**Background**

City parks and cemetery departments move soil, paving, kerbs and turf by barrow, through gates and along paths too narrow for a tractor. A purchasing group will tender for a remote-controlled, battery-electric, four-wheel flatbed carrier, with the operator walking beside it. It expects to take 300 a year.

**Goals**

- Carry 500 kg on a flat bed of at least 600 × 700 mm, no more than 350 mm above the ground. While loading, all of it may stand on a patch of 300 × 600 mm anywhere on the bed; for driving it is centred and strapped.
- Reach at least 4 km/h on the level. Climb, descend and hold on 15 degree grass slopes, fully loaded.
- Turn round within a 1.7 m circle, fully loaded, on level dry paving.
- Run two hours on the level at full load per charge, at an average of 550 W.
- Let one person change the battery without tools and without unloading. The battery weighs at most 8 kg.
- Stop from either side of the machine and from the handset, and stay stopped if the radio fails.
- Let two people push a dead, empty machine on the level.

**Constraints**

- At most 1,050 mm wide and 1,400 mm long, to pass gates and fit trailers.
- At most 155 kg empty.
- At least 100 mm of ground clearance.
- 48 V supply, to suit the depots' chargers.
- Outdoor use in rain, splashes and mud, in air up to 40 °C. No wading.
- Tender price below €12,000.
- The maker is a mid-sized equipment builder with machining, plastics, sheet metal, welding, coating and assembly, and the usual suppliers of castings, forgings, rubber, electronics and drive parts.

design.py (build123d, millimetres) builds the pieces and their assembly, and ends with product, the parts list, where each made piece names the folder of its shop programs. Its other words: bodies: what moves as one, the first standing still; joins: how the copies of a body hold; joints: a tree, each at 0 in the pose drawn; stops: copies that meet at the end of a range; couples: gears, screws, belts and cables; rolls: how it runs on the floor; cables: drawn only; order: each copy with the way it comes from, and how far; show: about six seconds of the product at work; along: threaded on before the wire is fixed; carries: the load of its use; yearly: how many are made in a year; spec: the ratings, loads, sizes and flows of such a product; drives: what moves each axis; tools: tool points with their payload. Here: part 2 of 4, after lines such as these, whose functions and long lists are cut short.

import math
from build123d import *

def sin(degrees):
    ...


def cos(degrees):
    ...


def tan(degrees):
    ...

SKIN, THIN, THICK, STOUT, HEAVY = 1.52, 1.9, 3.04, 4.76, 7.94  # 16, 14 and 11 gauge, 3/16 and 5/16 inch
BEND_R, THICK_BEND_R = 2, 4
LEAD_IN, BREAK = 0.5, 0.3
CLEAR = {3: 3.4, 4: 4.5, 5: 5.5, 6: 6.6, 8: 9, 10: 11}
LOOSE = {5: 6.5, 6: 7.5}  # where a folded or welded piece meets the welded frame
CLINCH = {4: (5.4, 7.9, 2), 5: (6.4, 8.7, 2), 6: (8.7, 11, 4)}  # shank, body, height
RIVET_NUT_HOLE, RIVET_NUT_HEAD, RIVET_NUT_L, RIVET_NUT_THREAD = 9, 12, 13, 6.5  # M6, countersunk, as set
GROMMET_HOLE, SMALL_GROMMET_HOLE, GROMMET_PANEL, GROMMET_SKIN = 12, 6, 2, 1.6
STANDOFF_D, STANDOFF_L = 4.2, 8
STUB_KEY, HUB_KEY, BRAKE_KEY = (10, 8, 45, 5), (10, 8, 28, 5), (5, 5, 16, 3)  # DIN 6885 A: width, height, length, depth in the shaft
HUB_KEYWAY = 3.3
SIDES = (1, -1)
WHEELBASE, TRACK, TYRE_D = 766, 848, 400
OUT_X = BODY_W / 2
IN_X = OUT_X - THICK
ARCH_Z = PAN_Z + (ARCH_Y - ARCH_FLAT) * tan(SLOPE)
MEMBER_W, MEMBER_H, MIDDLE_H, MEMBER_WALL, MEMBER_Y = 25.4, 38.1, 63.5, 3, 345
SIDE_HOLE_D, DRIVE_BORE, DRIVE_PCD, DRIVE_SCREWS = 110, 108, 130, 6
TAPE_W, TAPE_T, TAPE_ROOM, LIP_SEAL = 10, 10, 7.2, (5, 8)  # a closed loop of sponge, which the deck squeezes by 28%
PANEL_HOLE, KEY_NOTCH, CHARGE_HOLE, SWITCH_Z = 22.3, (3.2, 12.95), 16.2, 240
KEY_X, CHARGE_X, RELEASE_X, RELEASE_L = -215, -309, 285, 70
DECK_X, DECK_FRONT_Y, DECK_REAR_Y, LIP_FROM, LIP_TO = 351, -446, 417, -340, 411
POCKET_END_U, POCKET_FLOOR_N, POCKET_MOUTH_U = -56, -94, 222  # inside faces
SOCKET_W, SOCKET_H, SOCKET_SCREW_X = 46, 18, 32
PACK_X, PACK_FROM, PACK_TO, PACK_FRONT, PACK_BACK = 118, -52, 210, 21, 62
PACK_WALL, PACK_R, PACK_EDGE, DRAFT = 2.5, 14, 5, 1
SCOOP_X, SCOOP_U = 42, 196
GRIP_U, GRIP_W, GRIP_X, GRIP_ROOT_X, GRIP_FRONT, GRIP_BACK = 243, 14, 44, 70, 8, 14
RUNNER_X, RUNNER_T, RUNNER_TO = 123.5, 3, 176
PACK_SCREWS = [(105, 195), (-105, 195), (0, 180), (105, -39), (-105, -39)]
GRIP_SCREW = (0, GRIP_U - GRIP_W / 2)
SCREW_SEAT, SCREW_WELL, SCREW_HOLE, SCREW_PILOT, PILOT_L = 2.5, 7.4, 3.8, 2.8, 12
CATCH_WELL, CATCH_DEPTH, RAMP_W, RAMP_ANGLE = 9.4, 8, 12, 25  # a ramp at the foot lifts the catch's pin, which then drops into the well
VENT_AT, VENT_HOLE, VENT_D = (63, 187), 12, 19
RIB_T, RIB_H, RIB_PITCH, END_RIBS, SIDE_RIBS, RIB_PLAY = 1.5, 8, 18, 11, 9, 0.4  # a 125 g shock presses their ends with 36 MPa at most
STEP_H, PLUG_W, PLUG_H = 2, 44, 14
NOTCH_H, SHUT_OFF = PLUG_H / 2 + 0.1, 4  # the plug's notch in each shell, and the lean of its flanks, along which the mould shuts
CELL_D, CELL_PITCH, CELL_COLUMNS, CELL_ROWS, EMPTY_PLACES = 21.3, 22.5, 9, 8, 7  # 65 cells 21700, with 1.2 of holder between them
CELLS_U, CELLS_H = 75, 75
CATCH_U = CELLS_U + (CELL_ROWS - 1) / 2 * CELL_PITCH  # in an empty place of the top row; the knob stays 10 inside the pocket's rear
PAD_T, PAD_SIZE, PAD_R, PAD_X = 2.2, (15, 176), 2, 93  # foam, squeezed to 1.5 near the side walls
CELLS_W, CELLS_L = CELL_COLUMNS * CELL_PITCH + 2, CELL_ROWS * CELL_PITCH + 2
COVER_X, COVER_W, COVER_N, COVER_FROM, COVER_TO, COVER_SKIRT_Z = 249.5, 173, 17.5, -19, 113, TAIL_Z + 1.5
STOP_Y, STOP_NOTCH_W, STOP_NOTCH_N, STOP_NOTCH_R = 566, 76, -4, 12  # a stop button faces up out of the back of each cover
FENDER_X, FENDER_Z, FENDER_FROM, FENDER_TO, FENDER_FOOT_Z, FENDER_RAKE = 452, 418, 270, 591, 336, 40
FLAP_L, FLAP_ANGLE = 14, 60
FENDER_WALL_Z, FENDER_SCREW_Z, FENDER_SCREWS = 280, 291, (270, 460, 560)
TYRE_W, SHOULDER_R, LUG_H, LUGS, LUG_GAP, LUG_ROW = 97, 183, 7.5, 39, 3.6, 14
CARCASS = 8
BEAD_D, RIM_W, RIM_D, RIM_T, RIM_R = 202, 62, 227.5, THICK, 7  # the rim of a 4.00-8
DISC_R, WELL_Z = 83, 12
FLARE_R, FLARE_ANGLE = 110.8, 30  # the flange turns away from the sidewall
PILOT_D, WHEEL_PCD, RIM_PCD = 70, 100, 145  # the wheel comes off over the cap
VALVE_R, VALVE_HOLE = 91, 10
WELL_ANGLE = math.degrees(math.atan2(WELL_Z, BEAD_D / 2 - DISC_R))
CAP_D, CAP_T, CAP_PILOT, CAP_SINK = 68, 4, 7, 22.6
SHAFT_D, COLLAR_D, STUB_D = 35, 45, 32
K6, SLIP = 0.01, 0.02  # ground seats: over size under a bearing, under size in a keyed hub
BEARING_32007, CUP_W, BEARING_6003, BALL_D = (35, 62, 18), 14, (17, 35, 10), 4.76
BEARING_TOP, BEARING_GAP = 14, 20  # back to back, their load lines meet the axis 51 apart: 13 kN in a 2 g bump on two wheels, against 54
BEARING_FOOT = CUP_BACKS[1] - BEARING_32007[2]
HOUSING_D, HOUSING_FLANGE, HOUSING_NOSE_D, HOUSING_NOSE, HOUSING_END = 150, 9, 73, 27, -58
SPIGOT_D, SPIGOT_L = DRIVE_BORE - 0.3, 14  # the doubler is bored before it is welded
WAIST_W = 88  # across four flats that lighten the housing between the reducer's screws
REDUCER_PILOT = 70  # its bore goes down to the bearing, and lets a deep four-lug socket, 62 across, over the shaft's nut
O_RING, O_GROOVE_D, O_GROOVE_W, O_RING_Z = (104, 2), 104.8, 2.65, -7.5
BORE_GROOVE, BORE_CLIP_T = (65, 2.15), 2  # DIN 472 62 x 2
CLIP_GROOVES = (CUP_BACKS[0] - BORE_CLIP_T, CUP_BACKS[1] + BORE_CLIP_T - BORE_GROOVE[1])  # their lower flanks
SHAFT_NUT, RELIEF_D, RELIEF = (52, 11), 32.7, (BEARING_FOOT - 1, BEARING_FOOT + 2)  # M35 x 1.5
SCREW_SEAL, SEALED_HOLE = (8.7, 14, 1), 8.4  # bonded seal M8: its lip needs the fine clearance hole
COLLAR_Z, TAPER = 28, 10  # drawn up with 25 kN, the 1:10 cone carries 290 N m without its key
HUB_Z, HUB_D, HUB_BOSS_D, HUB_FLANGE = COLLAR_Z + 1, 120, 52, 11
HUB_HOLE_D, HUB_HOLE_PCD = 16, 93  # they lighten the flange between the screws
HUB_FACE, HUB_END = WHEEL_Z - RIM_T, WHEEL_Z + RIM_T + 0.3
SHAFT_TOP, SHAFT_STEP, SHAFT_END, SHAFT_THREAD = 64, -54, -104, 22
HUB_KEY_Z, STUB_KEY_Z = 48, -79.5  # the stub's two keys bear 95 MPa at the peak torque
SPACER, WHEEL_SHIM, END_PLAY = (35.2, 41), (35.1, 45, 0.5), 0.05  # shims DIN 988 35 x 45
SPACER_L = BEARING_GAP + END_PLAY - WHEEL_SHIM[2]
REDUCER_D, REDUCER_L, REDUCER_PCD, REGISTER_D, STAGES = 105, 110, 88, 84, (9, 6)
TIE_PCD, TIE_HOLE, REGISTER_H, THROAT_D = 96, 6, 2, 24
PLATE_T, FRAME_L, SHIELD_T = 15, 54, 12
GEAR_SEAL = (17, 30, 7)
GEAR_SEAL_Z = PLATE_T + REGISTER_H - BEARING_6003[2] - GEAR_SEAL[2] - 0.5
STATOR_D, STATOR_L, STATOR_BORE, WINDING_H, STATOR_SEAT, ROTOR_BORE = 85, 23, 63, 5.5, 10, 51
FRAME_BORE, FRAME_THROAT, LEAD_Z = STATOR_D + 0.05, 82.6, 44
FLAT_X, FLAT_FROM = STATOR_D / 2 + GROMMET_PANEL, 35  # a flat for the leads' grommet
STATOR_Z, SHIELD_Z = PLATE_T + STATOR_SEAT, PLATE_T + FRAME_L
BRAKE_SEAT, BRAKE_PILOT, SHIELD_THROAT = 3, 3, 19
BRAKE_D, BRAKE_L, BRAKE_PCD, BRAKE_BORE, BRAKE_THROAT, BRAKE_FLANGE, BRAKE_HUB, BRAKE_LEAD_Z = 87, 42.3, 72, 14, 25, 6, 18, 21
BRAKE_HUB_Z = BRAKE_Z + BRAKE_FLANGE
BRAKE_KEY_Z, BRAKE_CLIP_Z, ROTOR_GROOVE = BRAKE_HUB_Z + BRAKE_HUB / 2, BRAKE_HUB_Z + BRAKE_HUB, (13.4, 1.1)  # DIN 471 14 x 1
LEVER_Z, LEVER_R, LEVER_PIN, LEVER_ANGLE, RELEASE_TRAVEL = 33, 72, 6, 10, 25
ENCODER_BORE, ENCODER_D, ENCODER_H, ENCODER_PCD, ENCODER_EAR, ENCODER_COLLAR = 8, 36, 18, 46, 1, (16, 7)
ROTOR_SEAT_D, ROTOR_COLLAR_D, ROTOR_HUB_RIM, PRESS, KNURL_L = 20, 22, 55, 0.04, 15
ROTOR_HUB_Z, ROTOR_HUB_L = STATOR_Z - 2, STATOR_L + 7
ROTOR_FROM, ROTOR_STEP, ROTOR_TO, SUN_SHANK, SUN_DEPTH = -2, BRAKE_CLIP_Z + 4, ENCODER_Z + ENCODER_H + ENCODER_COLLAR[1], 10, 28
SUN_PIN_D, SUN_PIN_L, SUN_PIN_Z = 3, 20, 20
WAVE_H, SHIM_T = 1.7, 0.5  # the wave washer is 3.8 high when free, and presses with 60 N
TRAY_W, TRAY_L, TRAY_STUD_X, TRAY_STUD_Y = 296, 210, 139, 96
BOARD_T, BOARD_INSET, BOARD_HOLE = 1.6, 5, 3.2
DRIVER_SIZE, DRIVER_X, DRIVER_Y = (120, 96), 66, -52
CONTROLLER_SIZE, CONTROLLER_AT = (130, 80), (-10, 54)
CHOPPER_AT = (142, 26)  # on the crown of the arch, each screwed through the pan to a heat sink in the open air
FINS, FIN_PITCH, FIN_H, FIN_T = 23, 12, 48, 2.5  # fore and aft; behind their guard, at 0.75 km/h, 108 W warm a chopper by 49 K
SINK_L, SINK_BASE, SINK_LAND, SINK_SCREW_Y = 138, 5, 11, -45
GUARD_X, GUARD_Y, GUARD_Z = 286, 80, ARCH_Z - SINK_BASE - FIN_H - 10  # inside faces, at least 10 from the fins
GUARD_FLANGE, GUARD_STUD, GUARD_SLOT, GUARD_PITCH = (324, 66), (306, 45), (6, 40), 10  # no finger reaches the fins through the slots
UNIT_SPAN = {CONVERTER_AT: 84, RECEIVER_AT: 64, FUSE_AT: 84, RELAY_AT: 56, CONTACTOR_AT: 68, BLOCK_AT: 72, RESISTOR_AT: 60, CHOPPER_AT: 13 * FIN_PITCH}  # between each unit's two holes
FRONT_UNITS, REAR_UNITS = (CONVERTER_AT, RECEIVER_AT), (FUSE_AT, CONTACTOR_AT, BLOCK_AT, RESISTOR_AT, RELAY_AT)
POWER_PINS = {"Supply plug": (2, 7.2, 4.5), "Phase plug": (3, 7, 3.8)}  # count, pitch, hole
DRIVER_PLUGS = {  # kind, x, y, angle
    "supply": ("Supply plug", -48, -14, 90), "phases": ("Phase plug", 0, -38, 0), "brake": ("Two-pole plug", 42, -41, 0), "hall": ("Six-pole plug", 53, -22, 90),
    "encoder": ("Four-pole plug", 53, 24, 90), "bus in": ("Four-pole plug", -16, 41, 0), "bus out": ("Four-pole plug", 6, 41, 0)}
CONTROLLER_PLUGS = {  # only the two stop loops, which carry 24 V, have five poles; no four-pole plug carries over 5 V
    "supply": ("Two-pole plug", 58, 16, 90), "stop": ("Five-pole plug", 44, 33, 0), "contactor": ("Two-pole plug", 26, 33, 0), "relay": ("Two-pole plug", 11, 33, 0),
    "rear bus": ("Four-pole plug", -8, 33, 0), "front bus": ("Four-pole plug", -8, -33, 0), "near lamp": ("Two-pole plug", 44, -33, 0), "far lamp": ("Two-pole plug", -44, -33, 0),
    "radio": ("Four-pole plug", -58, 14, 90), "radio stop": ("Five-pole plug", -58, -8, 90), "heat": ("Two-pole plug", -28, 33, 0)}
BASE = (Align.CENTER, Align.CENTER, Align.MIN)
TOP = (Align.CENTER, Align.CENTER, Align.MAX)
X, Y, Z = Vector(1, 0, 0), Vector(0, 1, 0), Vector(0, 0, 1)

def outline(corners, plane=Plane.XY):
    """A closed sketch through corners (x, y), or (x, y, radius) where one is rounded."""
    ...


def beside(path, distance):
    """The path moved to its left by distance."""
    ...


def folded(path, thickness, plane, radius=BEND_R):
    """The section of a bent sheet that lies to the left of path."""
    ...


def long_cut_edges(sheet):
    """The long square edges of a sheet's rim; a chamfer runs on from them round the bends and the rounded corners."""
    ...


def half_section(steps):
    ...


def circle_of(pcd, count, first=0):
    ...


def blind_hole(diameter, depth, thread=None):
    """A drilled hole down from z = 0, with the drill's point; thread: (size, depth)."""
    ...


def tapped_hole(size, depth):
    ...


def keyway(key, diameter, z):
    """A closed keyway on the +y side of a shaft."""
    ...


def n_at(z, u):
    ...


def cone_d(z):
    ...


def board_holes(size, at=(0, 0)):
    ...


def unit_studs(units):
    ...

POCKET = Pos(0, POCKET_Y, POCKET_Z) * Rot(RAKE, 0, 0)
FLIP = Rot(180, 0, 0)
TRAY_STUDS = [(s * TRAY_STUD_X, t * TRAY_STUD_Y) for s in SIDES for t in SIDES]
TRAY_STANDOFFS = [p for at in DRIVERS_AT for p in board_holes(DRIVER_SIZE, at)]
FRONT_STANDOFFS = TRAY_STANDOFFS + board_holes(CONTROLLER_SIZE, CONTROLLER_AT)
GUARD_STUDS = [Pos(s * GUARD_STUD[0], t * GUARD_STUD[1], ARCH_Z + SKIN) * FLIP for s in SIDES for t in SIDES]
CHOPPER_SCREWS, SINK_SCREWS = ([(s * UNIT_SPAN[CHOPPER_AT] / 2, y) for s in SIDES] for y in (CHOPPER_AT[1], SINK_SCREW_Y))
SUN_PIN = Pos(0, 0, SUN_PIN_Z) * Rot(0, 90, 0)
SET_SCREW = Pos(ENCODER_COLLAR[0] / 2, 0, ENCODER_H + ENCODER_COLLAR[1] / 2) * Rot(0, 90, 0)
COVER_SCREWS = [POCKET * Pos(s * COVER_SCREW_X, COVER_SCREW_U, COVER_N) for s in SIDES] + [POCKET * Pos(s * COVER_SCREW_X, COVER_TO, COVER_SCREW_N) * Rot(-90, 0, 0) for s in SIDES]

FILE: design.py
def make_tail_cover():
    """In the pocket's own frame: a slope, a back and two side walls."""
    flat, bend = COVER_W / 2 - BEND_R - THIN, BEND_R + THIN
    wall_from, wall_to = COVER_FROM + 7, COVER_TO - bend
    foot = n_at(COVER_SKIRT_Z, wall_to)
    with BuildPart() as cover:
        extrude(folded([(COVER_TO, n_at(COVER_SKIRT_Z + 1, COVER_TO)), (COVER_TO, COVER_N), (COVER_FROM, COVER_N)], THIN, Plane.YZ), flat, X, both=True)
        walls = [(COVER_W / 2, foot), (COVER_W / 2, COVER_N), (-COVER_W / 2, COVER_N), (-COVER_W / 2, foot)]
        extrude(folded(walls, THIN, Plane.XZ.offset(-wall_from)), wall_to - wall_from, Y)
        extrude(outline([(wall_from, n_at(COVER_SKIRT_Z, wall_from)), (wall_to - 4, n_at(COVER_SKIRT_Z, wall_to - 4)), (wall_to, n_at(COVER_SKIRT_Z, wall_to - 4)),
                         (wall_to, foot), (wall_from, foot)], Plane.YZ), COVER_W, X, both=True, mode=Mode.SUBTRACT)
        with Locations(*[POCKET.inverse() * screw for screw in COVER_SCREWS]):
            Hole(LOOSE[5] / 2, THIN)
        with BuildSketch(Plane.XZ.offset(-COVER_TO)):  # open to the foot, so that the cover lifts off round its stop button
            with Locations((0, STOP_NOTCH_N)):
                RectangleRounded(STOP_NOTCH_W, COVER_W, STOP_NOTCH_R, align=(Align.CENTER, Align.MAX))
        extrude(amount=THIN, mode=Mode.SUBTRACT)
    return cover.part


def make_right_fender(brushed=True):
    """x from the side plate's outer face."""
    bend, width = THICK_BEND_R + THICK, FENDER_X - OUT_X
    toe = FENDER_FROM - (FENDER_Z - FENDER_FOOT_Z) / tan(FENDER_RAKE)
    start, end = FENDER_FROM + bend * tan(FENDER_RAKE / 2), FENDER_TO - bend * tan(FLAP_ANGLE / 2)
    path = [(FENDER_TO + FLAP_L * cos(FLAP_ANGLE), FENDER_Z - FLAP_L * sin(FLAP_ANGLE)), (FENDER_TO, FENDER_Z), (FENDER_FROM, FENDER_Z), (toe, FENDER_FOOT_Z)]
    shoulder = FENDER_Z - bend
    with BuildPart() as fender:
        extrude(folded(path, THICK, Plane.YZ.offset(bend), THICK_BEND_R), width - bend, X)
        corners = fender.edges().filter_by(GeomType.LINE).filter_by(lambda e: e.length < THICK + 0.1 and e.center().X > width - 0.1).sort_by(Axis.Y)
        fillet([corners[0], corners[-1]], 6)
        slope = [(FENDER_FROM - bend / tan(FENDER_RAKE), shoulder), path[-1]]
        extrude(folded(slope, THICK, Plane.YZ.offset(THICK + LEAD_IN)), bend, X)  # the toe closes up to the wall
        extrude(folded([(2 * bend, FENDER_Z), (0, FENDER_Z), (0, shoulder - bend)], THICK, Plane.XZ.offset(-start), THICK_BEND_R), end - start, Y)
        extrude(outline([(end, shoulder), slope[0], (*slope[1], 2), (toe + FENDER_FOOT_Z - FENDER_WALL_Z, FENDER_WALL_Z, 10), (end, FENDER_WALL_Z, 6)], Plane.YZ), THICK, X)
        with BuildSketch(Plane.YZ):
            with Locations(*[(y, FENDER_SCREW_Z) for y in FENDER_SCREWS]):
                Circle(LOOSE[6] / 2)
        extrude(amount=THICK, mode=Mode.SUBTRACT)
        if brushed:
            chamfer(long_cut_edges(fender), BREAK)
    return fender.part


def make_left_fender(brushed=True):
    with BuildPart() as fender:
        add(mirror(make_right_fender(brushed), Plane.YZ, mode=Mode.PRIVATE))
    return fender.part


# ---- Wheel and output shaft
def rim_path():
    """The dish's face toward the tyre, from the pilot outward."""
    return [(PILOT_D / 2 + BREAK, 0), (DISC_R, 0), (BEAD_D / 2, WELL_Z), (BEAD_D / 2, RIM_W / 2), (FLARE_R, RIM_W / 2),
            (RIM_D / 2, RIM_W / 2 + (RIM_D / 2 - FLARE_R) * tan(FLARE_ANGLE))]


VALVE = Rot(0, 0, 180) * Pos(VALVE_R, 0, (VALVE_R - DISC_R) * tan(WELL_ANGLE)) * Rot(0, -WELL_ANGLE, 0)


def make_rim_dish():
    with BuildPart() as dish:
        revolve(folded(rim_path(), RIM_T, Plane.XZ, RIM_R), Axis.Z)
        with Locations(*circle_of(WHEEL_PCD, 4), *circle_of(RIM_PCD, 4, 45)):
            Hole(CLEAR[8] / 2)
        with Locations(VALVE):
            Cylinder(VALVE_HOLE / 2, 4 * RIM_T, mode=Mode.SUBTRACT)
    return dish.part


def hub_section():
    flange = HUB_FACE - HUB_FLANGE
    return [(cone_d(HUB_Z), HUB_Z, LEAD_IN), (HUB_BOSS_D, HUB_Z, 1), (HUB_BOSS_D, flange, 3), (HUB_D, flange, 1), (HUB_D, HUB_FACE, 1),
            (PILOT_D, HUB_FACE), (PILOT_D, HUB_END, LEAD_IN), (cone_d(HUB_END), HUB_END, LEAD_IN)]


def make_wheel_hub():
    with BuildPart() as hub:
        revolve(half_section(hub_section()), Axis.Z)
        with Locations(*circle_of(WHEEL_PCD, 4)):
            Hole(8 / 2)  # 4 x M8 on 100
        with Locations(*circle_of(HUB_HOLE_PCD, 4, 45)):
            Hole(HUB_HOLE_D / 2)
        with BuildSketch():
            Rectangle(cone_d(HUB_KEY_Z) / 2 + HUB_KEYWAY, HUB_KEY[0], align=(Align.MIN, Align.CENTER))
        extrude(amount=HUB_END, mode=Mode.SUBTRACT)
    return hub.part


def cap_section():
    pilot = cone_d(HUB_END) - 0.3
    return [(CLEAR[10], -CAP_PILOT), (pilot, -CAP_PILOT, LEAD_IN), (pilot, 0), (CAP_D, 0), (CAP_D, CAP_T, 1),
            (CAP_SINK, CAP_T), (CLEAR[10], CAP_T - (CAP_SINK - CLEAR[10]) / 2)]  # countersink for ISO 10642 M10


def make_hub_cap():
    with BuildPart() as cap:
        revolve(half_section(cap_section()), Axis.Z)
    return cap.part


def shaft_section():
    """Stub, thread M35 x 1.5, journal, the seal's collar, and cone."""
    stub, journal = STUB_D - SLIP, SHAFT_D + K6
    return [(0, SHAFT_END), (stub, SHAFT_END, 1), (stub, SHAFT_STEP), (SHAFT_D, SHAFT_STEP, 0.8), (SHAFT_D, RELIEF[0]), (journal, RELIEF[1]), (journal, BEARING_TOP),
            (COLLAR_D, BEARING_TOP, LEAD_IN), (COLLAR_D, COLLAR_Z, 1), (SHAFT_D, COLLAR_Z), (cone_d(SHAFT_TOP), SHAFT_TOP, LEAD_IN), (0, SHAFT_TOP)]


def make_wheel_shaft():
    with BuildPart() as shaft:
        revolve(half_section(shaft_section()), Axis.Z)
        add([ring(RELIEF_D, COLLAR_D, *RELIEF), keyway(HUB_KEY, cone_d(HUB_KEY_Z), HUB_KEY_Z)], mode=Mode.SUBTRACT)
        with PolarLocations(0, 2):
            add(keyway(STUB_KEY, STUB_D, STUB_KEY_Z), mode=Mode.SUBTRACT)
        with Locations((0, 0, SHAFT_TOP)):
            add(tapped_hole(10, SHAFT_THREAD), mode=Mode.SUBTRACT)
    return shaft.part


def housing_section():
    bore = BEARING_32007[1]
    return [(REDUCER_PILOT, HOUSING_END, LEAD_IN), (SPIGOT_D, HOUSING_END, 1), (SPIGOT_D, 0),
            (HOUSING_D, 0, LEAD_IN), (HOUSING_D, HOUSING_FLANGE, 1), (HOUSING_NOSE_D, HOUSING_FLANGE), (HOUSING_NOSE_D, HOUSING_NOSE, 1),
            (bore, HOUSING_NOSE, LEAD_IN), (bore, BEARING_FOOT, LEAD_IN), (REDUCER_PILOT, BEARING_FOOT)]


def make_bearing_housing():
    with BuildPart() as housing:
        revolve(half_section(housing_section()), Axis.Z)
        with Locations(*[(0, 0, z) for z in CLIP_GROOVES]):
            Cylinder(BORE_GROOVE[0] / 2, BORE_GROOVE[1], align=BASE, mode=Mode.SUBTRACT)
        with BuildSketch(Plane.XY.offset(O_RING_Z)):
            Circle(DRIVE_BORE / 2)
            Circle(O_GROOVE_D / 2, mode=Mode.SUBTRACT)
        extrude(amount=O_GROOVE_W / 2, both=True, mode=Mode.SUBTRACT)
        with BuildSketch(Plane.XY.offset(-SPIGOT_L)):
            Circle(HOUSING_D / 2)
            Rectangle(WAIST_W, WAIST_W, mode=Mode.SUBTRACT)
        extrude(amount=HOUSING_END, mode=Mode.SUBTRACT)
        with Locations(*circle_of(DRIVE_PCD, DRIVE_SCREWS)):
            Hole(CLEAR[8] / 2)
        with Locations(*circle_of(REDUCER_PCD, 4, 45)):
            Hole(SEALED_HOLE / 2)
    return housing.part


def spacer_section():
    """The bearings' scatter asks for 19.9 to 20.85 between the cones. Shims of 0.35 to 1.3, in steps of 0.05, make that up to 0.02 to 0.08 of end play with the nut tight."""
    bore, outside = SPACER
    return [(bore, 0), (outside, 0, LEAD_IN), (outside, SPACER_L, LEAD_IN), (bore, SPACER_L)]


def make_inner_spacer():
    with BuildPart() as spacer:
        revolve(half_section(spacer_section()), Axis.Z)
    return spacer.part


# ---- Motor
def motor_plate_section():
    _, seat, width = BEARING_6003
    top = PLATE_T + REGISTER_H
    return [(THROAT_D, -REGISTER_H), (REGISTER_D - 0.05, -REGISTER_H, LEAD_IN), (REGISTER_D - 0.05, 0), (REDUCER_D, 0, LEAD_IN), (REDUCER_D, PLATE_T, LEAD_IN),
            (FRAME_THROAT - 0.05, PLATE_T), (FRAME_THROAT - 0.05, top, LEAD_IN), (seat, top, LEAD_IN), (seat, top - width),
            (GEAR_SEAL[1], top - width, BREAK), (GEAR_SEAL[1], GEAR_SEAL_Z), (THROAT_D, GEAR_SEAL_Z)]


def make_motor_plate():
    with BuildPart() as plate:
        revolve(half_section(motor_plate_section()), Axis.Z)
        with Locations(*circle_of(TIE_PCD, 4, 45)):
            Hole(CLEAR[5] / 2)
    return plate.part


def motor_frame_section():
    return [(FRAME_THROAT, 0, LEAD_IN), (REDUCER_D, 0, LEAD_IN), (REDUCER_D, FRAME_L, LEAD_IN), (FRAME_BORE, FRAME_L, LEAD_IN), (FRAME_BORE, STATOR_SEAT), (FRAME_THROAT, STATOR_SEAT)]


def make_motor_frame():
    with BuildPart() as frame:
        revolve(half_section(motor_frame_section()), Axis.Z)
        with Locations(*circle_of(TIE_PCD, 4, 45)):
            Hole(TIE_HOLE / 2)
        with Locations((FLAT_X, 0, FLAT_FROM)):
            Box(REDUCER_D, REDUCER_D, FRAME_L, align=(Align.MIN, Align.CENTER, Align.MIN), mode=Mode.SUBTRACT)
        with Locations(Pos(0, 0, LEAD_Z) * Rot(0, 90, 0)):
            Cylinder(GROMMET_HOLE / 2, REDUCER_D, align=BASE, mode=Mode.SUBTRACT)
    return frame.part


def motor_shield_section():
    seat, floor = BEARING_6003[1], BEARING_6003[2] + WAVE_H + SHIM_T - REGISTER_H
    face, pilot = SHIELD_T + BRAKE_SEAT, BRAKE_THROAT - 0.05
    return [(seat, -REGISTER_H, LEAD_IN), (STATOR_D, -REGISTER_H, LEAD_IN), (STATOR_D, 0), (REDUCER_D, 0, LEAD_IN), (REDUCER_D, SHIELD_T, LEAD_IN), (BRAKE_D - 1, SHIELD_T),
            (BRAKE_D - 1, face, LEAD_IN), (pilot, face), (pilot, face + BRAKE_PILOT, LEAD_IN), (SHIELD_THROAT, face + BRAKE_PILOT), (SHIELD_THROAT, floor), (seat, floor)]


def make_motor_shield():
    with BuildPart() as shield:
        revolve(half_section(motor_shield_section()), Axis.Z)
        with Locations(*circle_of(TIE_PCD, 4, 45)):
            Hole(CLEAR[5] / 2)
        with Locations(*circle_of(BRAKE_PCD, 3, 60)):
            Hole(4 / 2)  # M4 for the brake
    return shield.part


def rotor_shaft_section():
    journal, front, rear, hub = BEARING_6003[0] + K6, PLATE_T + REGISTER_H, SHIELD_Z - REGISTER_H, ROTOR_HUB_Z + ROTOR_HUB_L
    seat, brake, tip = ROTOR_SEAT_D + PRESS, BRAKE_BORE - SLIP, ENCODER_BORE - SLIP  # the hub's seat is knurled next to the collar
    return [(0, ROTOR_FROM), (journal, ROTOR_FROM, LEAD_IN), (journal, front), (seat, front, LEAD_IN), (seat, hub), (ROTOR_COLLAR_D, hub), (ROTOR_COLLAR_D, rear), (journal, rear),
            (journal, BRAKE_HUB_Z, BREAK), (brake, BRAKE_HUB_Z), (brake, ROTOR_STEP, LEAD_IN), (tip, ROTOR_STEP), (tip, ROTOR_TO, LEAD_IN), (0, ROTOR_TO)]


def make_rotor_shaft():
    with BuildPart() as shaft:
        revolve(half_section(rotor_shaft_section()), Axis.Z)
        with Locations(Pos(0, 0, ROTOR_FROM) * FLIP):
            add(blind_hole(SUN_SHANK, SUN_DEPTH), mode=Mode.SUBTRACT)  # reamed for the sun's shank
        with Locations(SUN_PIN):
            Hole(SUN_PIN_D / 2)
        add([keyway(BRAKE_KEY, BRAKE_BORE, BRAKE_KEY_Z), ring(ROTOR_GROOVE[0], ROTOR_COLLAR_D, BRAKE_CLIP_Z, BRAKE_CLIP_Z + ROTOR_GROOVE[1])], mode=Mode.SUBTRACT)
    return shaft.part


def rotor_hub_section():
    seat, rim = ROTOR_BORE - 0.03, ROTOR_HUB_L - 3
    return [(ROTOR_SEAT_D, 0, LEAD_IN), (seat, 0, LEAD_IN), (seat, rim), (ROTOR_HUB_RIM, rim), (ROTOR_HUB_RIM, ROTOR_HUB_L, LEAD_IN), (ROTOR_SEAT_D, ROTOR_HUB_L, LEAD_IN)]


def make_rotor_hub():
    with BuildPart() as hub:
        revolve(half_section(rotor_hub_section()), Axis.Z)
    return hub.part


# ---- Pack shells: z = 0 is the parting, each shell is built toward +z
def pack_plan(inset=0):
    right = [(PACK_X, PACK_FROM, PACK_R - 4), (PACK_X, PACK_TO, PACK_R), (SCOOP_X + 8, PACK_TO, PACK_R - 5), (SCOOP_X, SCOOP_U, PACK_R - 7)]
    corners = right + [(-x, y, r) for x, y, r in right[::-1]]
    moved = beside([corners[-1], *corners, corners[0]], inset)[1:-1]
    return outline([(x, y, corner[2] - math.copysign(inset, turn)) for (x, y, turn), corner in zip(moved, corners)])


def grip_plan(inset=0):
    root = SCOOP_U + 4
    path = [(GRIP_ROOT_X, root), (GRIP_X, GRIP_U), (-GRIP_X, GRIP_U), (-GRIP_ROOT_X, root)]
    return folded([p[:2] for p in beside(path, inset)], GRIP_W - 2 * inset, Plane.XY, 6 + inset)


def drafted_pin(diameter, start, end):
    """A round pin that widens by the draft from start to end."""
    with BuildPart() as pin:
        revolve(half_section([(0, start), (diameter, start), (diameter + 2 * (end - start) * tan(DRAFT), end), (0, end)]), Axis.Z)
    return pin.part


def catch_ramp(wall=0):
    """The notch in the back's foot that lifts the catch's pin; with wall, the bulge that it makes inside."""
    with BuildPart() as ramp:
        with BuildSketch(Plane(Pos(0, PACK_FROM, PACK_BACK - CATCH_DEPTH) * Rot(RAMP_ANGLE, 0, 0)).offset(-wall)):
            Rectangle(RAMP_W + 2 * wall * tan(35), 5 * RAMP_W)
        extrude(amount=CATCH_DEPTH + 2 * wall, taper=-20)
    return ramp.part


def pack_outside(front):
    """A shell as the mould's cavity forms it: body, handle, runners and screw wells."""
    depth, grip = (PACK_FRONT, GRIP_FRONT) if front else (PACK_BACK, GRIP_BACK)
    with BuildPart() as handle:
        extrude(grip_plan(), grip, Z, taper=DRAFT)
        fillet(handle.faces().sort_by(Axis.Z)[-1].edges().filter_by(lambda e: e.center().Y > PACK_TO), PACK_WALL + 0.5)
    with BuildPart() as shell:
        extrude(pack_plan(), depth, Z, taper=DRAFT)
        fillet(shell.faces().sort_by(Axis.Z)[-1].edges(), PACK_EDGE)
        add(handle.part)
        for s in SIDES:  # the runners slide in the guides, and their feet stand on the pocket's end
            extrude(outline([(s * (PACK_X - 20), POCKET_END_U, 1), (s * (RUNNER_X - 4), POCKET_END_U), (s * RUNNER_X, POCKET_END_U + 8), (s * RUNNER_X, RUNNER_TO - 8),
                             (s * (PACK_X - 2), RUNNER_TO), (s * (PACK_X - 20), RUNNER_TO)]), RUNNER_T, Z)
        with Locations(*PACK_SCREWS, *[GRIP_SCREW] * front):
            add(drafted_pin(SCREW_WELL, SCREW_SEAT if front else PILOT_L + 2, depth + 1), mode=Mode.SUBTRACT)
        if not front:
            add(catch_ramp(), mode=Mode.SUBTRACT)
            with Locations((0, CATCH_U)):
                add(drafted_pin(CATCH_WELL, depth - CATCH_DEPTH, depth + 1), mode=Mode.SUBTRACT)
    return shell.part


def make_pack_shell(front):
    depth, grip = (PACK_FRONT, GRIP_FRONT) if front else (PACK_BACK, GRIP_BACK)
    floor = depth - PACK_WALL
    with BuildPart() as room:
        extrude(pack_plan(PACK_WALL), floor, Z, taper=DRAFT)
        fillet(room.faces().sort_by(Axis.Z)[-1].edges(), PACK_EDGE - PACK_WALL)
    with BuildPart() as channel:
        extrude(grip_plan(PACK_WALL), grip - PACK_WALL, Z, taper=DRAFT)
        fillet(channel.faces().sort_by(Axis.Z)[-1].edges().filter_by(lambda e: e.center().Y > PACK_TO), PACK_WALL / 2)
        with Locations((0, PACK_TO + 1)):
            Box(2 * PACK_X, PACK_TO, 2 * depth, align=(Align.CENTER, Align.MAX, Align.CENTER), mode=Mode.SUBTRACT)
    with BuildPart() as hollow:
        add([room.part, channel.part])
        with Locations(*PACK_SCREWS):  # bosses
            add(drafted_pin(SCREW_WELL + 4, 0 if front else PILOT_L, depth), mode=Mode.SUBTRACT)
            add(drafted_pin(SCREW_WELL, 0, PILOT_L + 1), mode=Mode.SUBTRACT)
        if not front:
            add(catch_ramp(PACK_WALL), mode=Mode.SUBTRACT)
            with Locations((0, CATCH_U)):
                add(drafted_pin(CATCH_WELL + 2 * PACK_WALL, floor - CATCH_DEPTH, depth), mode=Mode.SUBTRACT)
        with Locations(GRIP_SCREW):
            add(drafted_pin(SCREW_WELL + (5 if front else 2.5), 0, grip), mode=Mode.SUBTRACT)
        with BuildSketch(Plane.XY.offset(floor)):  # ribs stand edge-on between the walls and the cells
            with Locations((0, CELLS_U)):
                with GridLocations(RIB_PITCH, 0, END_RIBS, 1):
                    Rectangle(RIB_T, 2 * PACK_TO)
                with GridLocations(0, RIB_PITCH, 1, SIDE_RIBS):
                    Rectangle(2 * PACK_X, RIB_T)
                Rectangle(CELLS_W + 2 * RIB_PLAY, CELLS_L + 2 * RIB_PLAY, mode=Mode.SUBTRACT)
        extrude(amount=RIB_H, dir=-Z, taper=DRAFT / 2, mode=Mode.SUBTRACT)
    with BuildPart() as step:  # the front's tongue lies in the back's rebate
        extrude(pack_plan(PACK_WALL / 2 + 0.1 * (1 if front else -1)), STEP_H + 0.2 * (not front), -Z if front else Z)
        if front:
            extrude(pack_plan(PACK_WALL), STEP_H, -Z, mode=Mode.SUBTRACT)
    with BuildPart() as shell:
        add(pack_outside(front))
        add(hollow.part, mode=Mode.SUBTRACT)
        if front:
            add(step.part)
        else:
            add(step.part & room_wall(), mode=Mode.SUBTRACT)
            with Locations(Pos(*VENT_AT, depth) * FLIP):
                add(drafted_pin(VENT_HOLE, 0, PACK_WALL), mode=Mode.SUBTRACT)
        with Locations(*PACK_SCREWS):
            Cylinder((SCREW_HOLE if front else SCREW_PILOT) / 2, 2 * PILOT_L + 6, mode=Mode.SUBTRACT)
        with Locations(GRIP_SCREW):
            Cylinder((SCREW_HOLE if front else SCREW_PILOT) / 2, 2 * (GRIP_BACK - PACK_WALL), mode=Mode.SUBTRACT)
        add(plug_notch(), mode=Mode.SUBTRACT)
    return shell.part


def room_wall():
    """The band along the rim, clear of the bosses."""
    with BuildPart() as band:
        extrude(pack_plan(), 2 * STEP_H, Z)
        extrude(pack_plan(PACK_WALL + 0.5), 2 * STEP_H, Z, mode=Mode.SUBTRACT)
    return band.part


def plug_notch():
    half, low = PLUG_W / 2 + 0.1, -STEP_H - 1
    mouth = half + (NOTCH_H - low) * tan(SHUT_OFF)
    with BuildPart() as notch:
        extrude(outline([(mouth, low), (half, NOTCH_H), (-half, NOTCH_H), (-mouth, low)], Plane.XZ.offset(1 - PACK_FROM)), PACK_WALL + 2, Y)
    return notch.part


def make_pack_front():
    return make_pack_shell(True)


def make_pack_back():
    return make_pack_shell(False)


# ---- Electronics
def make_tray(standoffs, units):
    with BuildPart() as tray:
        with BuildSketch():
            RectangleRounded(TRAY_W, TRAY_L, 6)
            for places, hole in ((TRAY_STUDS, CLEAR[5] + 0.5), (standoffs, STANDOFF_D), (unit_studs(units), 4)):
                with Locations(*places):
                    Circle(hole / 2, mode=Mode.SUBTRACT)
        extrude(amount=THICK)
    return tray.part


def make_control_tray():
    return make_tray(FRONT_STANDOFFS, FRONT_UNITS)


def make_power_tray():
    return make_tray(TRAY_STANDOFFS, REAR_UNITS)

def sink_section():
    """Corners (x, z) of the profile; its base is thicker in the two gaps that take the screws."""
    corners = []
    for k in range(FINS):
        x = (k - (FINS - 1) / 2) * FIN_PITCH
        left, right = (SINK_LAND if abs(x + s * FIN_PITCH / 2) == UNIT_SPAN[CHOPPER_AT] / 2 else SINK_BASE for s in (-1, 1))
        corners += [(x - FIN_T / 2, -left), (x - FIN_T / 2, -SINK_BASE - FIN_H), (x + FIN_T / 2, -SINK_BASE - FIN_H), (x + FIN_T / 2, -right)]
    return [(corners[0][0], 0), *corners, (corners[-1][0], 0)]


def make_heat_sink():
    with BuildPart() as sink:
        extrude(outline(sink_section(), Plane.XZ), SINK_L / 2, both=True)
        with Locations(*CHOPPER_SCREWS, *SINK_SCREWS):
            Hole(5 / 2)  # M5
    return sink.part


def make_fin_guard():
    """A slotted tray round the fins, hung by two flanges from the flat of the arch."""
    rim, (flange_x, flange_y), (width, length) = ARCH_Z - 5, GUARD_FLANGE, GUARD_SLOT
    ends = [(flange_x, ARCH_Z), (GUARD_X, ARCH_Z), (GUARD_X, GUARD_Z), (-GUARD_X, GUARD_Z), (-GUARD_X, ARCH_Z), (-flange_x, ARCH_Z)]
    walls = [(GUARD_Y, rim), (GUARD_Y, GUARD_Z), (-GUARD_Y, GUARD_Z), (-GUARD_Y, rim)]
    with BuildPart() as guard:
        extrude(folded(ends, THIN, Plane.XZ), GUARD_Y - BEND_R, Y, both=True)
        with Locations(*[(0, t * (flange_y + 20), rim) for t in SIDES]):  # the flanges end before the pan's slopes
            Box(2 * flange_x + 2, 40, 20, align=BASE, mode=Mode.SUBTRACT)
        extrude(folded(walls, THIN, Plane.YZ), GUARD_X - BEND_R, X, both=True)
        with BuildSketch(Plane.XY.offset(GUARD_Z)):
            with GridLocations(GUARD_PITCH, length + 8, 56, 3):
                Rectangle(width, length)
        extrude(amount=-THIN, mode=Mode.SUBTRACT)
        for plane, slots, reach in ((Plane.XZ, 56, GUARD_Y), (Plane.YZ, 14, GUARD_X)):
            with BuildSketch(plane):
                with Locations((0, (GUARD_Z + rim) / 2)), GridLocations(GUARD_PITCH, 0, slots, 1):
                    Rectangle(width, length)
            extrude(amount=reach + 2 * THIN, both=True, mode=Mode.SUBTRACT)
        with Locations(*GUARD_STUDS):
            Cylinder((CLEAR[5] + 0.5) / 2, 8 * SKIN, mode=Mode.SUBTRACT)
    return guard.part


def make_board(size, plugs):
    with BuildPart() as board:
        with BuildSketch():
            Rectangle(*size)
            with Locations(*board_holes(size)):
                Circle(BOARD_HOLE / 2, mode=Mode.SUBTRACT)
            for kind, x, y, angle in (plug for plug in plugs.values() if plug[0] in POWER_PINS):
                count, pitch, hole = POWER_PINS[kind]
                with Locations(Pos(x, y) * Rot(0, 0, angle)), GridLocations(pitch, 0, count, 1):
                    Circle(hole / 2, mode=Mode.SUBTRACT)
        extrude(amount=BOARD_T)
    return board.part


def make_motor_driver():
    return make_board(DRIVER_SIZE, DRIVER_PLUGS)


def make_controller():
    return make_board(CONTROLLER_SIZE, CONTROLLER_PLUGS)


def make_cell_pad():
    with BuildPart() as pad:
        with BuildSketch():
            RectangleRounded(*PAD_SIZE, PAD_R)
        extrude(amount=PAD_T)
    return pad.part


# ---- Bought parts
def turned(steps):
    with BuildPart() as part:
        revolve(half_section(steps), Axis.Z)
    return part.part


def ring(bore, outside, low, high):
    return turned([(bore, low), (outside, low), (outside, high), (bore, high)])


def make_screw(kind, size, length):
    """ISO 4762 cap, ISO 7380 button, ISO 10642 countersunk, or a pan head."""
    tip = [(0, -length), (size, -length, 0.12 * size)]
    if kind == "cap":
        head, top, key = {4: 7, 5: 8.5, 8: 13}[size], size, {4: 3, 5: 4, 8: 6}[size]
        steps = [(size, 0), (head, 0), (head, top, 0.09 * size)]
    elif kind == "sunk":
        top, key = 0, 0.6 * size
        steps = [(size, -0.62 * size), (2.24 * size, 0)]
    else:
        head, top, key = {3: (5.6, 2.4, 2), 3.5: (6.6, 2.9, 2), 4: (7.6, 2.2, 2.5), 5: (9.5, 2.75, 3), 6: (10.5, 3.3, 4), 8: (14, 4.4, 5)}[size]
        steps = [(size, 0), (head, 0), (head, top)]
    with BuildPart() as screw:
        revolve(half_section([*tip, *steps, (0, top)]), Axis.Z)
        if kind in ("button", "pan"):
            fillet(screw.edges().group_by(Axis.Z)[-1], top * (0.85 if kind == "button" else 0.5))
        with BuildSketch(Plane.XY.offset(top)):
            if kind == "pan":
                Rectangle(1.5 * key, 0.35 * key)
                Rectangle(0.35 * key, 1.5 * key)
            else:
                RegularPolygon(key / 2, 6, major_radius=False)
        extrude(amount=-0.6 * key, mode=Mode.SUBTRACT)
    return screw.part


def make_nut(size, across, height, collar=0):
    with BuildPart() as nut:
        with BuildSketch():
            RegularPolygon(across / 2, 6, major_radius=False)
        extrude(amount=height)
        if collar:  # nylon insert
            Cylinder(0.46 * across, collar, align=BASE)
        Hole(size / 2)
    return nut.part


def make_clinch_nut(size):
    shank, body, height = CLINCH[size]
    return turned([(size, -0.9), (shank, -0.9), (shank, 0), (body, 0), (body, height), (size, height)])


def make_rivet_nut():
    body, sink, collar = RIVET_NUT_HOLE - 0.1, (RIVET_NUT_HEAD - RIVET_NUT_HOLE) / 2, -MEMBER_WALL - 1.5
    neck = RIVET_NUT_THREAD - RIVET_NUT_L
    return turned([(7.2, 0), (RIVET_NUT_HEAD, 0), (RIVET_NUT_HOLE, -sink), (RIVET_NUT_HOLE, -MEMBER_WALL), (RIVET_NUT_HEAD, -MEMBER_WALL), (RIVET_NUT_HEAD, collar, LEAD_IN),
                   (body, collar), (body, -RIVET_NUT_L, BREAK), (6, -RIVET_NUT_L), (6, neck), (7.2, neck)])


def make_spring_pin(diameter, length):
    with BuildPart() as pin:
        add(turned([(0.6 * diameter, 0), (diameter, 0, diameter / 10), (diameter, length, diameter / 10), (0.6 * diameter, length)]))
        Box(0.12 * diameter, diameter, length, align=(Align.CENTER, Align.MIN, Align.MIN), mode=Mode.SUBTRACT)
    return pin.part


def make_set_screw():
    with BuildPart() as screw:
        add(turned([(0, -4), (3, -4, LEAD_IN), (3, 0, BREAK), (0, 0)]))
        with BuildSketch():
            RegularPolygon(1.5 / 2, 6, major_radius=False)
        extrude(amount=-2, mode=Mode.SUBTRACT)
    return screw.part


def make_shaft_nut():
    outside, height = SHAFT_NUT
    with BuildPart() as nut:
        add(turned([(SHAFT_D, 0), (outside - 8, 0), (outside, 2), (outside, height, 1), (SHAFT_D, height)]))
        with PolarLocations(outside / 2, 4):
            Box(4, 5, height, align=BASE, mode=Mode.SUBTRACT)
    return nut.part


def make_wave_washer():
    thickness = 0.4
    rise = (WAVE_H - thickness) / 2
    edges = [Edge.make_spline([(d / 2 * cos(a), d / 2 * sin(a), rise * (1 + cos(3 * a))) for a in range(0, 360, 10)], periodic=True) for d in (29, 34.6)]
    with BuildPart() as washer:
        extrude(Face.make_surface_from_curves(*edges), thickness, Z)
    return washer.part


def make_stud(size, length):
    return turned([(0, 0), (size, 0), (size, length, LEAD_IN), (0, length)])


def make_blind_rivet():
    grip = THIN + THICK
    return turned([(2, 1.3), (4.4, 1.1), (6.7, 0.45), (6.7, 0), (3.2, 0), (3.2, -grip), (4.6, -grip - 0.3), (4.6, -grip - 1.8), (3, -grip - 4), (0, -grip - 4), (0, 0), (2, 0)])


def make_key(key):
    width, height, length, _ = key
    with BuildPart() as part:
        with BuildSketch():
            SlotOverall(length, width)
        extrude(amount=height)
    return part.part


def make_bearing_ring(bearing, outer):
    """The outer ring is drawn as one with its seals and its row of balls, which runs in the inner ring's groove"""
    bore, outside, width = bearing
    split, land = bore + 0.32 * (outside - bore), outside - 0.3 * (outside - bore)
    with BuildPart() as bearing_ring:
        if outer:
            add(turned([(split + 0.2, 0.3), (land, 0.3), (land, 0), (outside, 0, BREAK), (outside, width, BREAK), (land, width), (land, width - 0.3), (split + 0.2, width - 0.3)]))
        else:
            add(turned([(bore, 0, BREAK), (split, 0), (split, width), (bore, width, BREAK)]))
        with Locations((0, 0, width / 2)):
            Torus((bore + outside) / 4, BALL_D / 2 + 0.02 * (not outer), mode=Mode.ADD if outer else Mode.SUBTRACT)
    return bearing_ring.part


def make_bearing_cone():
    """With its rollers and cage; its back is z = 0."""
    bore, _, width = BEARING_32007
    return turned([(bore, 0, 1), (46, 0), (46, 2), (55, 2), (57.6, width - CUP_W), (50.1, width - 1.5), (SPACER[1], width - 1.5), (SPACER[1], width), (bore, width, BREAK)])


def make_bearing_cup():
    _, outside, width = BEARING_32007
    return turned([(57.8, width - CUP_W), (outside, width - CUP_W, BREAK), (outside, width, 1), (49.4, width)])


def make_circlip(groove, breadth, thickness):
    """breadth points outward on a shaft, and inward (negative) in a bore."""
    with BuildPart() as clip:
        with BuildSketch():
            Circle(groove / 2 + max(breadth, 0))
            Circle(groove / 2 + min(breadth, 0), mode=Mode.SUBTRACT)
            Rectangle(groove / 8, groove, align=(Align.CENTER, Align.MAX), mode=Mode.SUBTRACT)
            with Locations(*[Rot(0, 0, s * 14) * Pos(0, -(groove + breadth) / 2) for s in SIDES]):
                Circle(min(1, abs(breadth) / 4), mode=Mode.SUBTRACT)
        extrude(amount=thickness)
    return clip.part


def make_shaft_seal(shaft, outside, width, dust_lip):
    """Its air side is z = 0."""
    lip, case = shaft + (outside - shaft) / 7, outside - (outside - shaft) / 4
    heel = [(lip, 2), (shaft, 0.7), (shaft, 0.3), (lip, 0)] if dust_lip else [(lip, 2), (lip, 0)]
    return turned([(outside, 0, 0.7), (outside, width, 0.7), (case, width), (case, 2), (lip + 2, 2), (lip + 2, width - 0.4), (lip, width - 0.4), (shaft, width - 2), *heel])


def make_tape():
    """Its ends are pared to lie under the lip seals, and bonded to them."""
    with BuildPart() as tape:
        Box(2 * IN_X, TAPE_W, TAPE_T, align=BASE)
        with Locations(*[(s * IN_X, 0, TAPE_ROOM) for s in SIDES]):
            Box(2 * LIP_SEAL[0], TAPE_W, TAPE_T, align=BASE, mode=Mode.SUBTRACT)
    return tape.part


def make_lip_seal():
    """A wedge on the side plate, which the bend of the deck's lip presses."""
    width, height = LIP_SEAL
    with BuildPart() as seal:
        extrude(outline([(0, 0), (0, height), (-0.6, height), (-width, 0)], Plane.XZ), (LIP_TO - LIP_FROM) / 2, Y, both=True)
    return seal.part


def make_o_ring():
    with BuildPart() as o_ring:
        Torus((O_GROOVE_D + O_RING[1]) / 2, O_RING[1] / 2)
    return o_ring.part


def tyre_section(crown, shoulder):
    half, bead, flange, rib = TYRE_W / 2, BEAD_D / 2, RIM_W / 2, RIM_D / 2 + 0.5
    with BuildSketch(Plane.XZ) as section:
        with BuildLine():
            ThreePointArc((shoulder, -half), (crown, 0), (shoulder, half))
            Polyline((shoulder, half), (rib, half), (rib, flange), (bead, flange), (bead, -flange), (rib, -flange), (rib, -half), (shoulder, -half))
        make_face()
        fillet([v for v in section.vertices() if v.X < RIM_D / 2 + 2 and abs(v.Y) > half - 1], 11)
        fillet([v for v in section.vertices() if v.X < bead + 1], RIM_R + RIM_T)
    return section.sketch


def air_section(inset):
    """The room inside the tyre."""
    low, high, half = BEAD_D / 2 + inset, TYRE_D / 2 - LUG_H - CARCASS - inset, TYRE_W / 2 - CARCASS - inset
    bead = RIM_W / 2 - 13 - inset
    right = [(low, bead, 3), (RIM_D / 2 + 2, bead, 8), (RIM_D / 2 + 16, half, 12 - inset), (high - 13, half, 14 - inset), (high, 14, 30 - inset)]
    return outline([(r, -z, radius) for r, z, radius in right] + right[::-1], Plane.XZ)


def make_tyre():
    crown, pitch = TYRE_D / 2, 360 / LUGS
    with BuildSketch(Plane.XZ) as band:  # the depth of the tread
        with BuildLine():
            ThreePointArc((SHOULDER_R - LUG_H - 3, -TYRE_W / 2 - 2), (crown - LUG_H, 0), (SHOULDER_R - LUG_H - 3, TYRE_W / 2 + 2))
            Polyline((SHOULDER_R - LUG_H - 3, TYRE_W / 2 + 2), (crown + 2, TYRE_W / 2 + 2), (crown + 2, -TYRE_W / 2 - 2), (SHOULDER_R - LUG_H - 3, -TYRE_W / 2 - 2))
        make_face()
    with BuildPart() as side_gaps:
        revolve(band.sketch, Axis.Z, LUG_GAP)
        Box(2 * TYRE_D, TYRE_D, 2 * LUG_ROW - 6, mode=Mode.SUBTRACT)
    with BuildPart() as middle_gap:
        revolve(band.sketch, Axis.Z, LUG_GAP)
        Box(2 * TYRE_D, TYRE_D, 2 * LUG_ROW + 6, mode=Mode.INTERSECT)
    with BuildPart() as tyre:
        revolve(tyre_section(crown, SHOULDER_R), Axis.Z)
        revolve(air_section(0), Axis.Z, mode=Mode.SUBTRACT)
        Cylinder(RIM_D / 2, RIM_W - 26, mode=Mode.SUBTRACT)  # open between the beads
        with PolarLocations(0, LUGS, pitch / 2 - 1):
            add(side_gaps.part, mode=Mode.SUBTRACT)
        with PolarLocations(0, LUGS, -1):
            add(middle_gap.part, mode=Mode.SUBTRACT)
    return tyre.part


def valve_stem(play=0):
    with BuildPart() as stem:
        with Locations(Pos(-VALVE_R - 3 + play, 0, 0) * Rot(0, -90, 0)):
            Cylinder(4 + play, BEAD_D / 2 - VALVE_R, align=BASE)
        with Locations(VALVE * Pos(0, 0, -7 - play)):
            Cylinder(3.5 + play, 20, align=BASE)  # valve with its cap
    return stem.part


def make_inner_tube():
    with BuildPart() as tube:
        revolve(air_section(0.1), Axis.Z)
        add(valve_stem())
        revolve(air_section(2), Axis.Z, mode=Mode.SUBTRACT)
    return tube.part


def make_rim_flap():
    """It fills the V between the dishes, and keeps the tube off their seam and off the spare valve hole."""
    root, top = DISC_R + 2.5, BEAD_D / 2
    flank = [(r, (r - DISC_R) * tan(WELL_ANGLE) - 0.1) for r in (root, top)]
    with BuildPart() as flap:
        revolve(outline([(r, -z) for r, z in flank] + flank[::-1], Plane.XZ), Axis.Z)
        add(valve_stem(0.4), mode=Mode.SUBTRACT)
    return flap.part


def make_reducer_case():
    """With the ring gears at their pitch circles, and the retaining ring behind the first carrier."""
    pilot = REDUCER_PILOT - 0.05
    with BuildPart() as case:
        revolve(half_section([(50.1, -3), (pilot, -3, LEAD_IN), (pilot, 0), (REDUCER_D, 0, 1), (REDUCER_D, REDUCER_L, LEAD_IN), (REGISTER_D, REDUCER_L, LEAD_IN),
                              (REGISTER_D, REDUCER_L - 3), (79, REDUCER_L - 3), (79, 91.9), (76, 91.9), (76, 91.1), (79, 91.1), (79, 85),
                              (81.4, 85), (81.4, 38), (50.1, 38)]), Axis.Z)
        with Locations(*[Pos(*p) * FLIP for p in circle_of(REDUCER_PCD, 4, 45)]):
            add(tapped_hole(8, 16), mode=Mode.SUBTRACT)
        with Locations(*[(*p, REDUCER_L) for p in circle_of(TIE_PCD, 4, 45)]):
            add(tapped_hole(5, 15), mode=Mode.SUBTRACT)
    return case.part


def planets(orbit, diameter, low, high):
    with BuildPart() as set_of_three:
        with Locations(*circle_of(orbit, 3)):
            add(turned([(0, low - 1), (12, low - 1), (12, low), (diameter, low, LEAD_IN), (diameter, high, LEAD_IN), (0, high)]))
    return set_of_three.part


def make_reducer_output():
    """Hollow hub, second carrier and its planets, at their pitch circles."""
    with BuildPart() as carrier:
        revolve(half_section([(STUB_D, -3, LEAD_IN), (50, -3), (50, 38.2), (76, 38.2), (76, 51), (8.1, 51), (8.1, 48), (STUB_D, 48)]), Axis.Z)
        add(planets(48.8, 32.4, 52, 84))
        with Locations((0, 0, 48)):
            Box(STUB_KEY[0], STUB_D + 2 * HUB_KEYWAY, REDUCER_L, align=TOP, mode=Mode.SUBTRACT)
    return carrier.part


def make_reducer_carrier():
    """Second sun, first carrier and its planets."""
    with BuildPart() as carrier:
        revolve(half_section([(0, 48.2), (8, 48.2), (8, 51.1), (16.2, 51.1), (16.2, 85.2), (78.9, 85.2), (78.9, 91), (0, 91)]), Axis.Z)
        add(planets(44.4, 34.4, 92, 106))
    return carrier.part


def make_reducer_sun():
    end = ROTOR_FROM + SUN_DEPTH - 2
    with BuildPart() as sun:
        revolve(half_section([(0, -18.5), (9.8, -18.5, LEAD_IN), (9.8, -3.5), (14, -3.5), (14, ROTOR_FROM), (SUN_SHANK, ROTOR_FROM), (SUN_SHANK, end, LEAD_IN), (0, end)]), Axis.Z)
        with Locations(SUN_PIN):
            Hole(SUN_PIN_D / 2)
    return sun.part


def make_stator():
    with BuildPart() as stator:
        add(turned([(STATOR_BORE, 0), (STATOR_D, 0, BREAK), (STATOR_D, STATOR_L, BREAK), (STATOR_BORE, STATOR_L)]))
        with PolarLocations(STATOR_BORE / 2, 18):
            Box(2.4, 1.2, STATOR_L, align=BASE, mode=Mode.SUBTRACT)  # slot mouths
    return stator.part


def make_windings():
    """End windings, with the Hall board and the lead block on the upper ones."""
    bore, outside, top = STATOR_BORE + 2.6, STATOR_D - 4.4, STATOR_L + WINDING_H
    with BuildPart() as windings:
        add([turned([(bore, 0), (bore, -WINDING_H, 1.5), (outside, -WINDING_H, 1.5), (outside, 0)]), turned([(bore, STATOR_L), (outside, STATOR_L), (outside, top, 1.5), (bore, top, 1.5)])])
        with Locations((0, 0, -WINDING_H), (0, 0, top)), PolarLocations((bore + outside) / 4, 18, 10):
            Box(10, 1, WINDING_H, mode=Mode.SUBTRACT)  # between the coils
        add(ring(bore + 1, outside - 2, top, top + 1.2))
        with Locations((bore / 2 + 2, 0, top)):
            Box(4, 14, 12, align=BASE)
    return windings.part


def make_rotor():
    with BuildPart() as rotor:
        add(turned([(ROTOR_BORE, -2, BREAK), (STATOR_BORE - 1.2, -2), (STATOR_BORE - 1.2, STATOR_L + 2), (ROTOR_BORE, STATOR_L + 2, BREAK)]))
        with PolarLocations(STATOR_BORE / 2, 20):
            Box(7, 0.5, 3 * STATOR_L, mode=Mode.SUBTRACT)  # between the magnets
    return rotor.part


def make_brake_body():
    """Flange, dust ring, armature plate and coil body, with the lever's pivots and threads for the encoder."""
    disc = BRAKE_FLANGE + 6
    with BuildPart() as brake:
        add(turned([(BRAKE_THROAT, 0, BREAK), (BRAKE_D, 0), (BRAKE_D, BRAKE_L, 1.5), (BRAKE_THROAT, BRAKE_L), (BRAKE_THROAT, disc), (BRAKE_D - 3, disc),
                    (BRAKE_D - 3, BRAKE_FLANGE), (BRAKE_THROAT, BRAKE_FLANGE)]))
        with Locations(*[Pos(0, s * (BRAKE_D / 2 - 1), LEVER_Z) * Rot(-s * 90, 0, 0) for s in SIDES]):
            Cylinder(LEVER_PIN, 3.8, align=BASE)
            Cylinder(LEVER_PIN / 2, 8, align=BASE)
        with Locations(*circle_of(BRAKE_PCD, 3, 60)):
            Cylinder(4, disc, align=BASE)
            Hole(4.3 / 2)
        with Locations(*[(*p, BRAKE_L) for p in circle_of(ENCODER_PCD, 2, 90)]):
            add(tapped_hole(3, 8), mode=Mode.SUBTRACT)
    return brake.part


def make_brake_lever():
    """The hand release: a yoke round the coil body, and an arm with an eye for the cable."""
    bore, width = BRAKE_D + 6, 2 * LEVER_PIN
    with BuildPart() as lever:
        with BuildSketch():
            SlotOverall(bore + 6 + 2 * width, bore + 6)
            SlotOverall(bore + 2 * width, bore, mode=Mode.SUBTRACT)
        extrude(amount=width / 2, both=True)
        with Locations((-LEVER_PIN, 0)):
            Box(2 * bore, 2 * bore, width, align=(Align.MAX, Align.CENTER, Align.CENTER), mode=Mode.SUBTRACT)
        with Locations((bore / 2 + width + 1, 0)):
            Box(LEVER_R - bore / 2 - width / 2, width, 3, align=(Align.MIN, Align.CENTER, Align.CENTER))
        with Locations(Rot(90, 0, 0), (LEVER_R, 0)):
            Hole(LEVER_PIN / 2 + 0.05)
    return lever.part


def make_brake_disc():
    low = BRAKE_FLANGE
    with BuildPart() as disc:
        revolve(half_section([(BRAKE_BORE, low), (62, low), (62, low + 6), (24, low + 6), (24, low + BRAKE_HUB), (BRAKE_BORE, low + BRAKE_HUB)]), Axis.Z)
        Box(BRAKE_KEY[0], BRAKE_BORE / 2 + 2.3, BRAKE_L, align=(Align.CENTER, Align.MIN, Align.MIN), mode=Mode.SUBTRACT)
    return disc.part


def make_encoder_case():
    with BuildPart() as case:
        with BuildSketch():
            SlotCenterToCenter(ENCODER_PCD, 9, rotation=90)
        extrude(amount=ENCODER_EAR)
        add(turned([(0, 0), (ENCODER_D, 0), (ENCODER_D, ENCODER_H, 1), (0, ENCODER_H)]))
        Hole(12.1 / 2)
        with Locations(*circle_of(ENCODER_PCD, 2, 90)):
            Hole(CLEAR[3] / 2)
    return case.part


def make_encoder_hub():
    collar, top = ENCODER_COLLAR[0], ENCODER_H + ENCODER_COLLAR[1]
    with BuildPart() as hub:
        add(turned([(ENCODER_BORE, 1, BREAK), (12, 1), (12, ENCODER_H + 0.2), (collar, ENCODER_H + 0.2), (collar, top, BREAK), (ENCODER_BORE, top)]))
        with Locations(SET_SCREW):
            Cylinder(3 / 2, collar / 2, align=TOP, mode=Mode.SUBTRACT)
    return hub.part


def make_cell_block():
    holder, places = 8, GridLocations(CELL_PITCH, CELL_PITCH, CELL_COLUMNS, CELL_ROWS).local_locations
    places.sort(key=lambda place: (-place.position.Y, abs(place.position.X)))
    with BuildPart() as block:
        with Locations((0, 0, -CELLS_H / 2 + holder / 2), (0, 0, CELLS_H / 2 - holder / 2)):
            Box(CELLS_W, CELLS_L, holder)
        with Locations(*places[:EMPTY_PLACES]):
            Hole(CELL_D / 2 - 1)
        with Locations(*places[EMPTY_PLACES:]):
            Cylinder(CELL_D / 2, CELLS_H - holder)
        with Locations((0, -CELLS_L / 2)):  # an insulating board, which the manager is stuck to
            Box(CELLS_W, 1, CELLS_H, align=(Align.CENTER, Align.MIN, Align.CENTER))
    return block.part


def make_block(width, length, height, radius=2):
    with BuildPart() as block:
        with BuildSketch():
            RectangleRounded(width, length, radius)
        extrude(amount=height)
    return block.part


CONTACTS = [(-13, 6), (13, 6), (-3.5, 2), (3.5, 2)]  # place and diameter: plus, minus and the two charge pins


def make_pack_plug():
    """z runs into the pack, from its outer face."""
    with BuildPart() as plug:
        Box(PLUG_W, PLUG_H, 18, align=BASE)
        with Locations((0, 0, -2), (0, 0, PACK_WALL + 0.3)):
            Box(PLUG_W + 6, PLUG_H + 6, 2, align=BASE)
        for x, diameter in CONTACTS:
            with Locations((x, 0, -2)):
                Cylinder(diameter / 2, 14, align=BASE, mode=Mode.SUBTRACT)
    return plug.part


def make_pack_socket():
    """z runs into the pocket, from the outer face of its end wall."""
    with BuildPart() as socket:
        with Locations((0, 0, -16)):
            Box(SOCKET_W, SOCKET_H, 19.7, align=BASE)
        Box(2 * SOCKET_SCREW_X + 12, SOCKET_H + 4, 7, align=TOP)
        with GridLocations(2 * SOCKET_SCREW_X, 0, 2, 1):
            Hole(4 / 2)
        for x, diameter in CONTACTS:
            with Locations((x, 0)):
                add(turned([(0, 0), (diameter, 0), (diameter, 16, 0.3 * diameter), (0, 16)]))
    return socket.part


def make_plunger_body():
    with BuildPart() as body:
        add(make_nut(16, 19, 8))
        add(ring(8.05, 16, -26, 8))
    return body.part


def make_plunger_pin():
    return turned([(0, -34), (8, -34, 1), (8, 8), (20, 8), (20, 22), (31, 30), (31, 37, 3), (0, 37)])


def make_stop_body():
    return turned([(0, -13), (22, -13), (22, 0), (29.5, 0), (29.5, 11, 1), (18.2, 11), (18.2, 5), (0, 5)])


def make_stop_head():
    with BuildPart() as head:
        revolve(half_section([(0, 10), (18, 10), (18, 20), (40, 20, 1), (40, 39), (0, 39)]), Axis.Z)
        fillet(head.edges().group_by(Axis.Z)[-1], 9)
    return head.part


def make_key_barrel():
    with BuildPart() as barrel:
        revolve(half_section([(0, -16), (22, -16), (22, 0), (30, 0), (30, 9, 1), (19, 9), (19, 14, 1), (0, 14)]), Axis.Z)
        Box(KEY_NOTCH[0] - 0.4, KEY_NOTCH[1] - 0.3, THIN - 0.2, align=(Align.CENTER, Align.MIN, Align.MAX))  # its lug
        with Locations((0, 0, 14)):
            Box(2, 9, 12, mode=Mode.SUBTRACT)
    return barrel.part


STOP_CONTACTS, KEY_CONTACTS = (2, 47, THIN), (1, 45, THICK)  # blocks side by side, depth behind the panel's face, and the panel


def make_contact_block(blocks, depth, panel):
    """The ring nut and the contacts behind a 22 mm panel switch."""
    with BuildPart() as block:
        with Locations((0, 0, -panel)):
            Cylinder(29 / 2, 18, align=TOP)
            Cylinder(22 / 2, 15, align=TOP, mode=Mode.SUBTRACT)
        with Locations((0, 0, -depth)):
            Box(10 * blocks, 38, depth - 19, align=BASE)
    return block.part


def make_release_body():
    return turned([(0, -RELEASE_L), (20, -RELEASE_L, 1), (20, -14), (22, -14), (22, 0), (30, 0), (30, 6, 1), (8.1, 6), (8.1, -45), (0, -45)])


def make_release_handle():
    with BuildPart() as handle:
        add(turned([(0, -45), (8, -45, LEAD_IN), (8, 6), (16, 6), (12, 32), (0, 32)]))
        with Locations(Pos(0, 0, 32) * Rot(0, 90, 0) * Pos(0, 0, -30)):
            add(turned([(0, 0), (15, 0, 2), (15, 60, 2), (0, 60)]))
    return handle.part
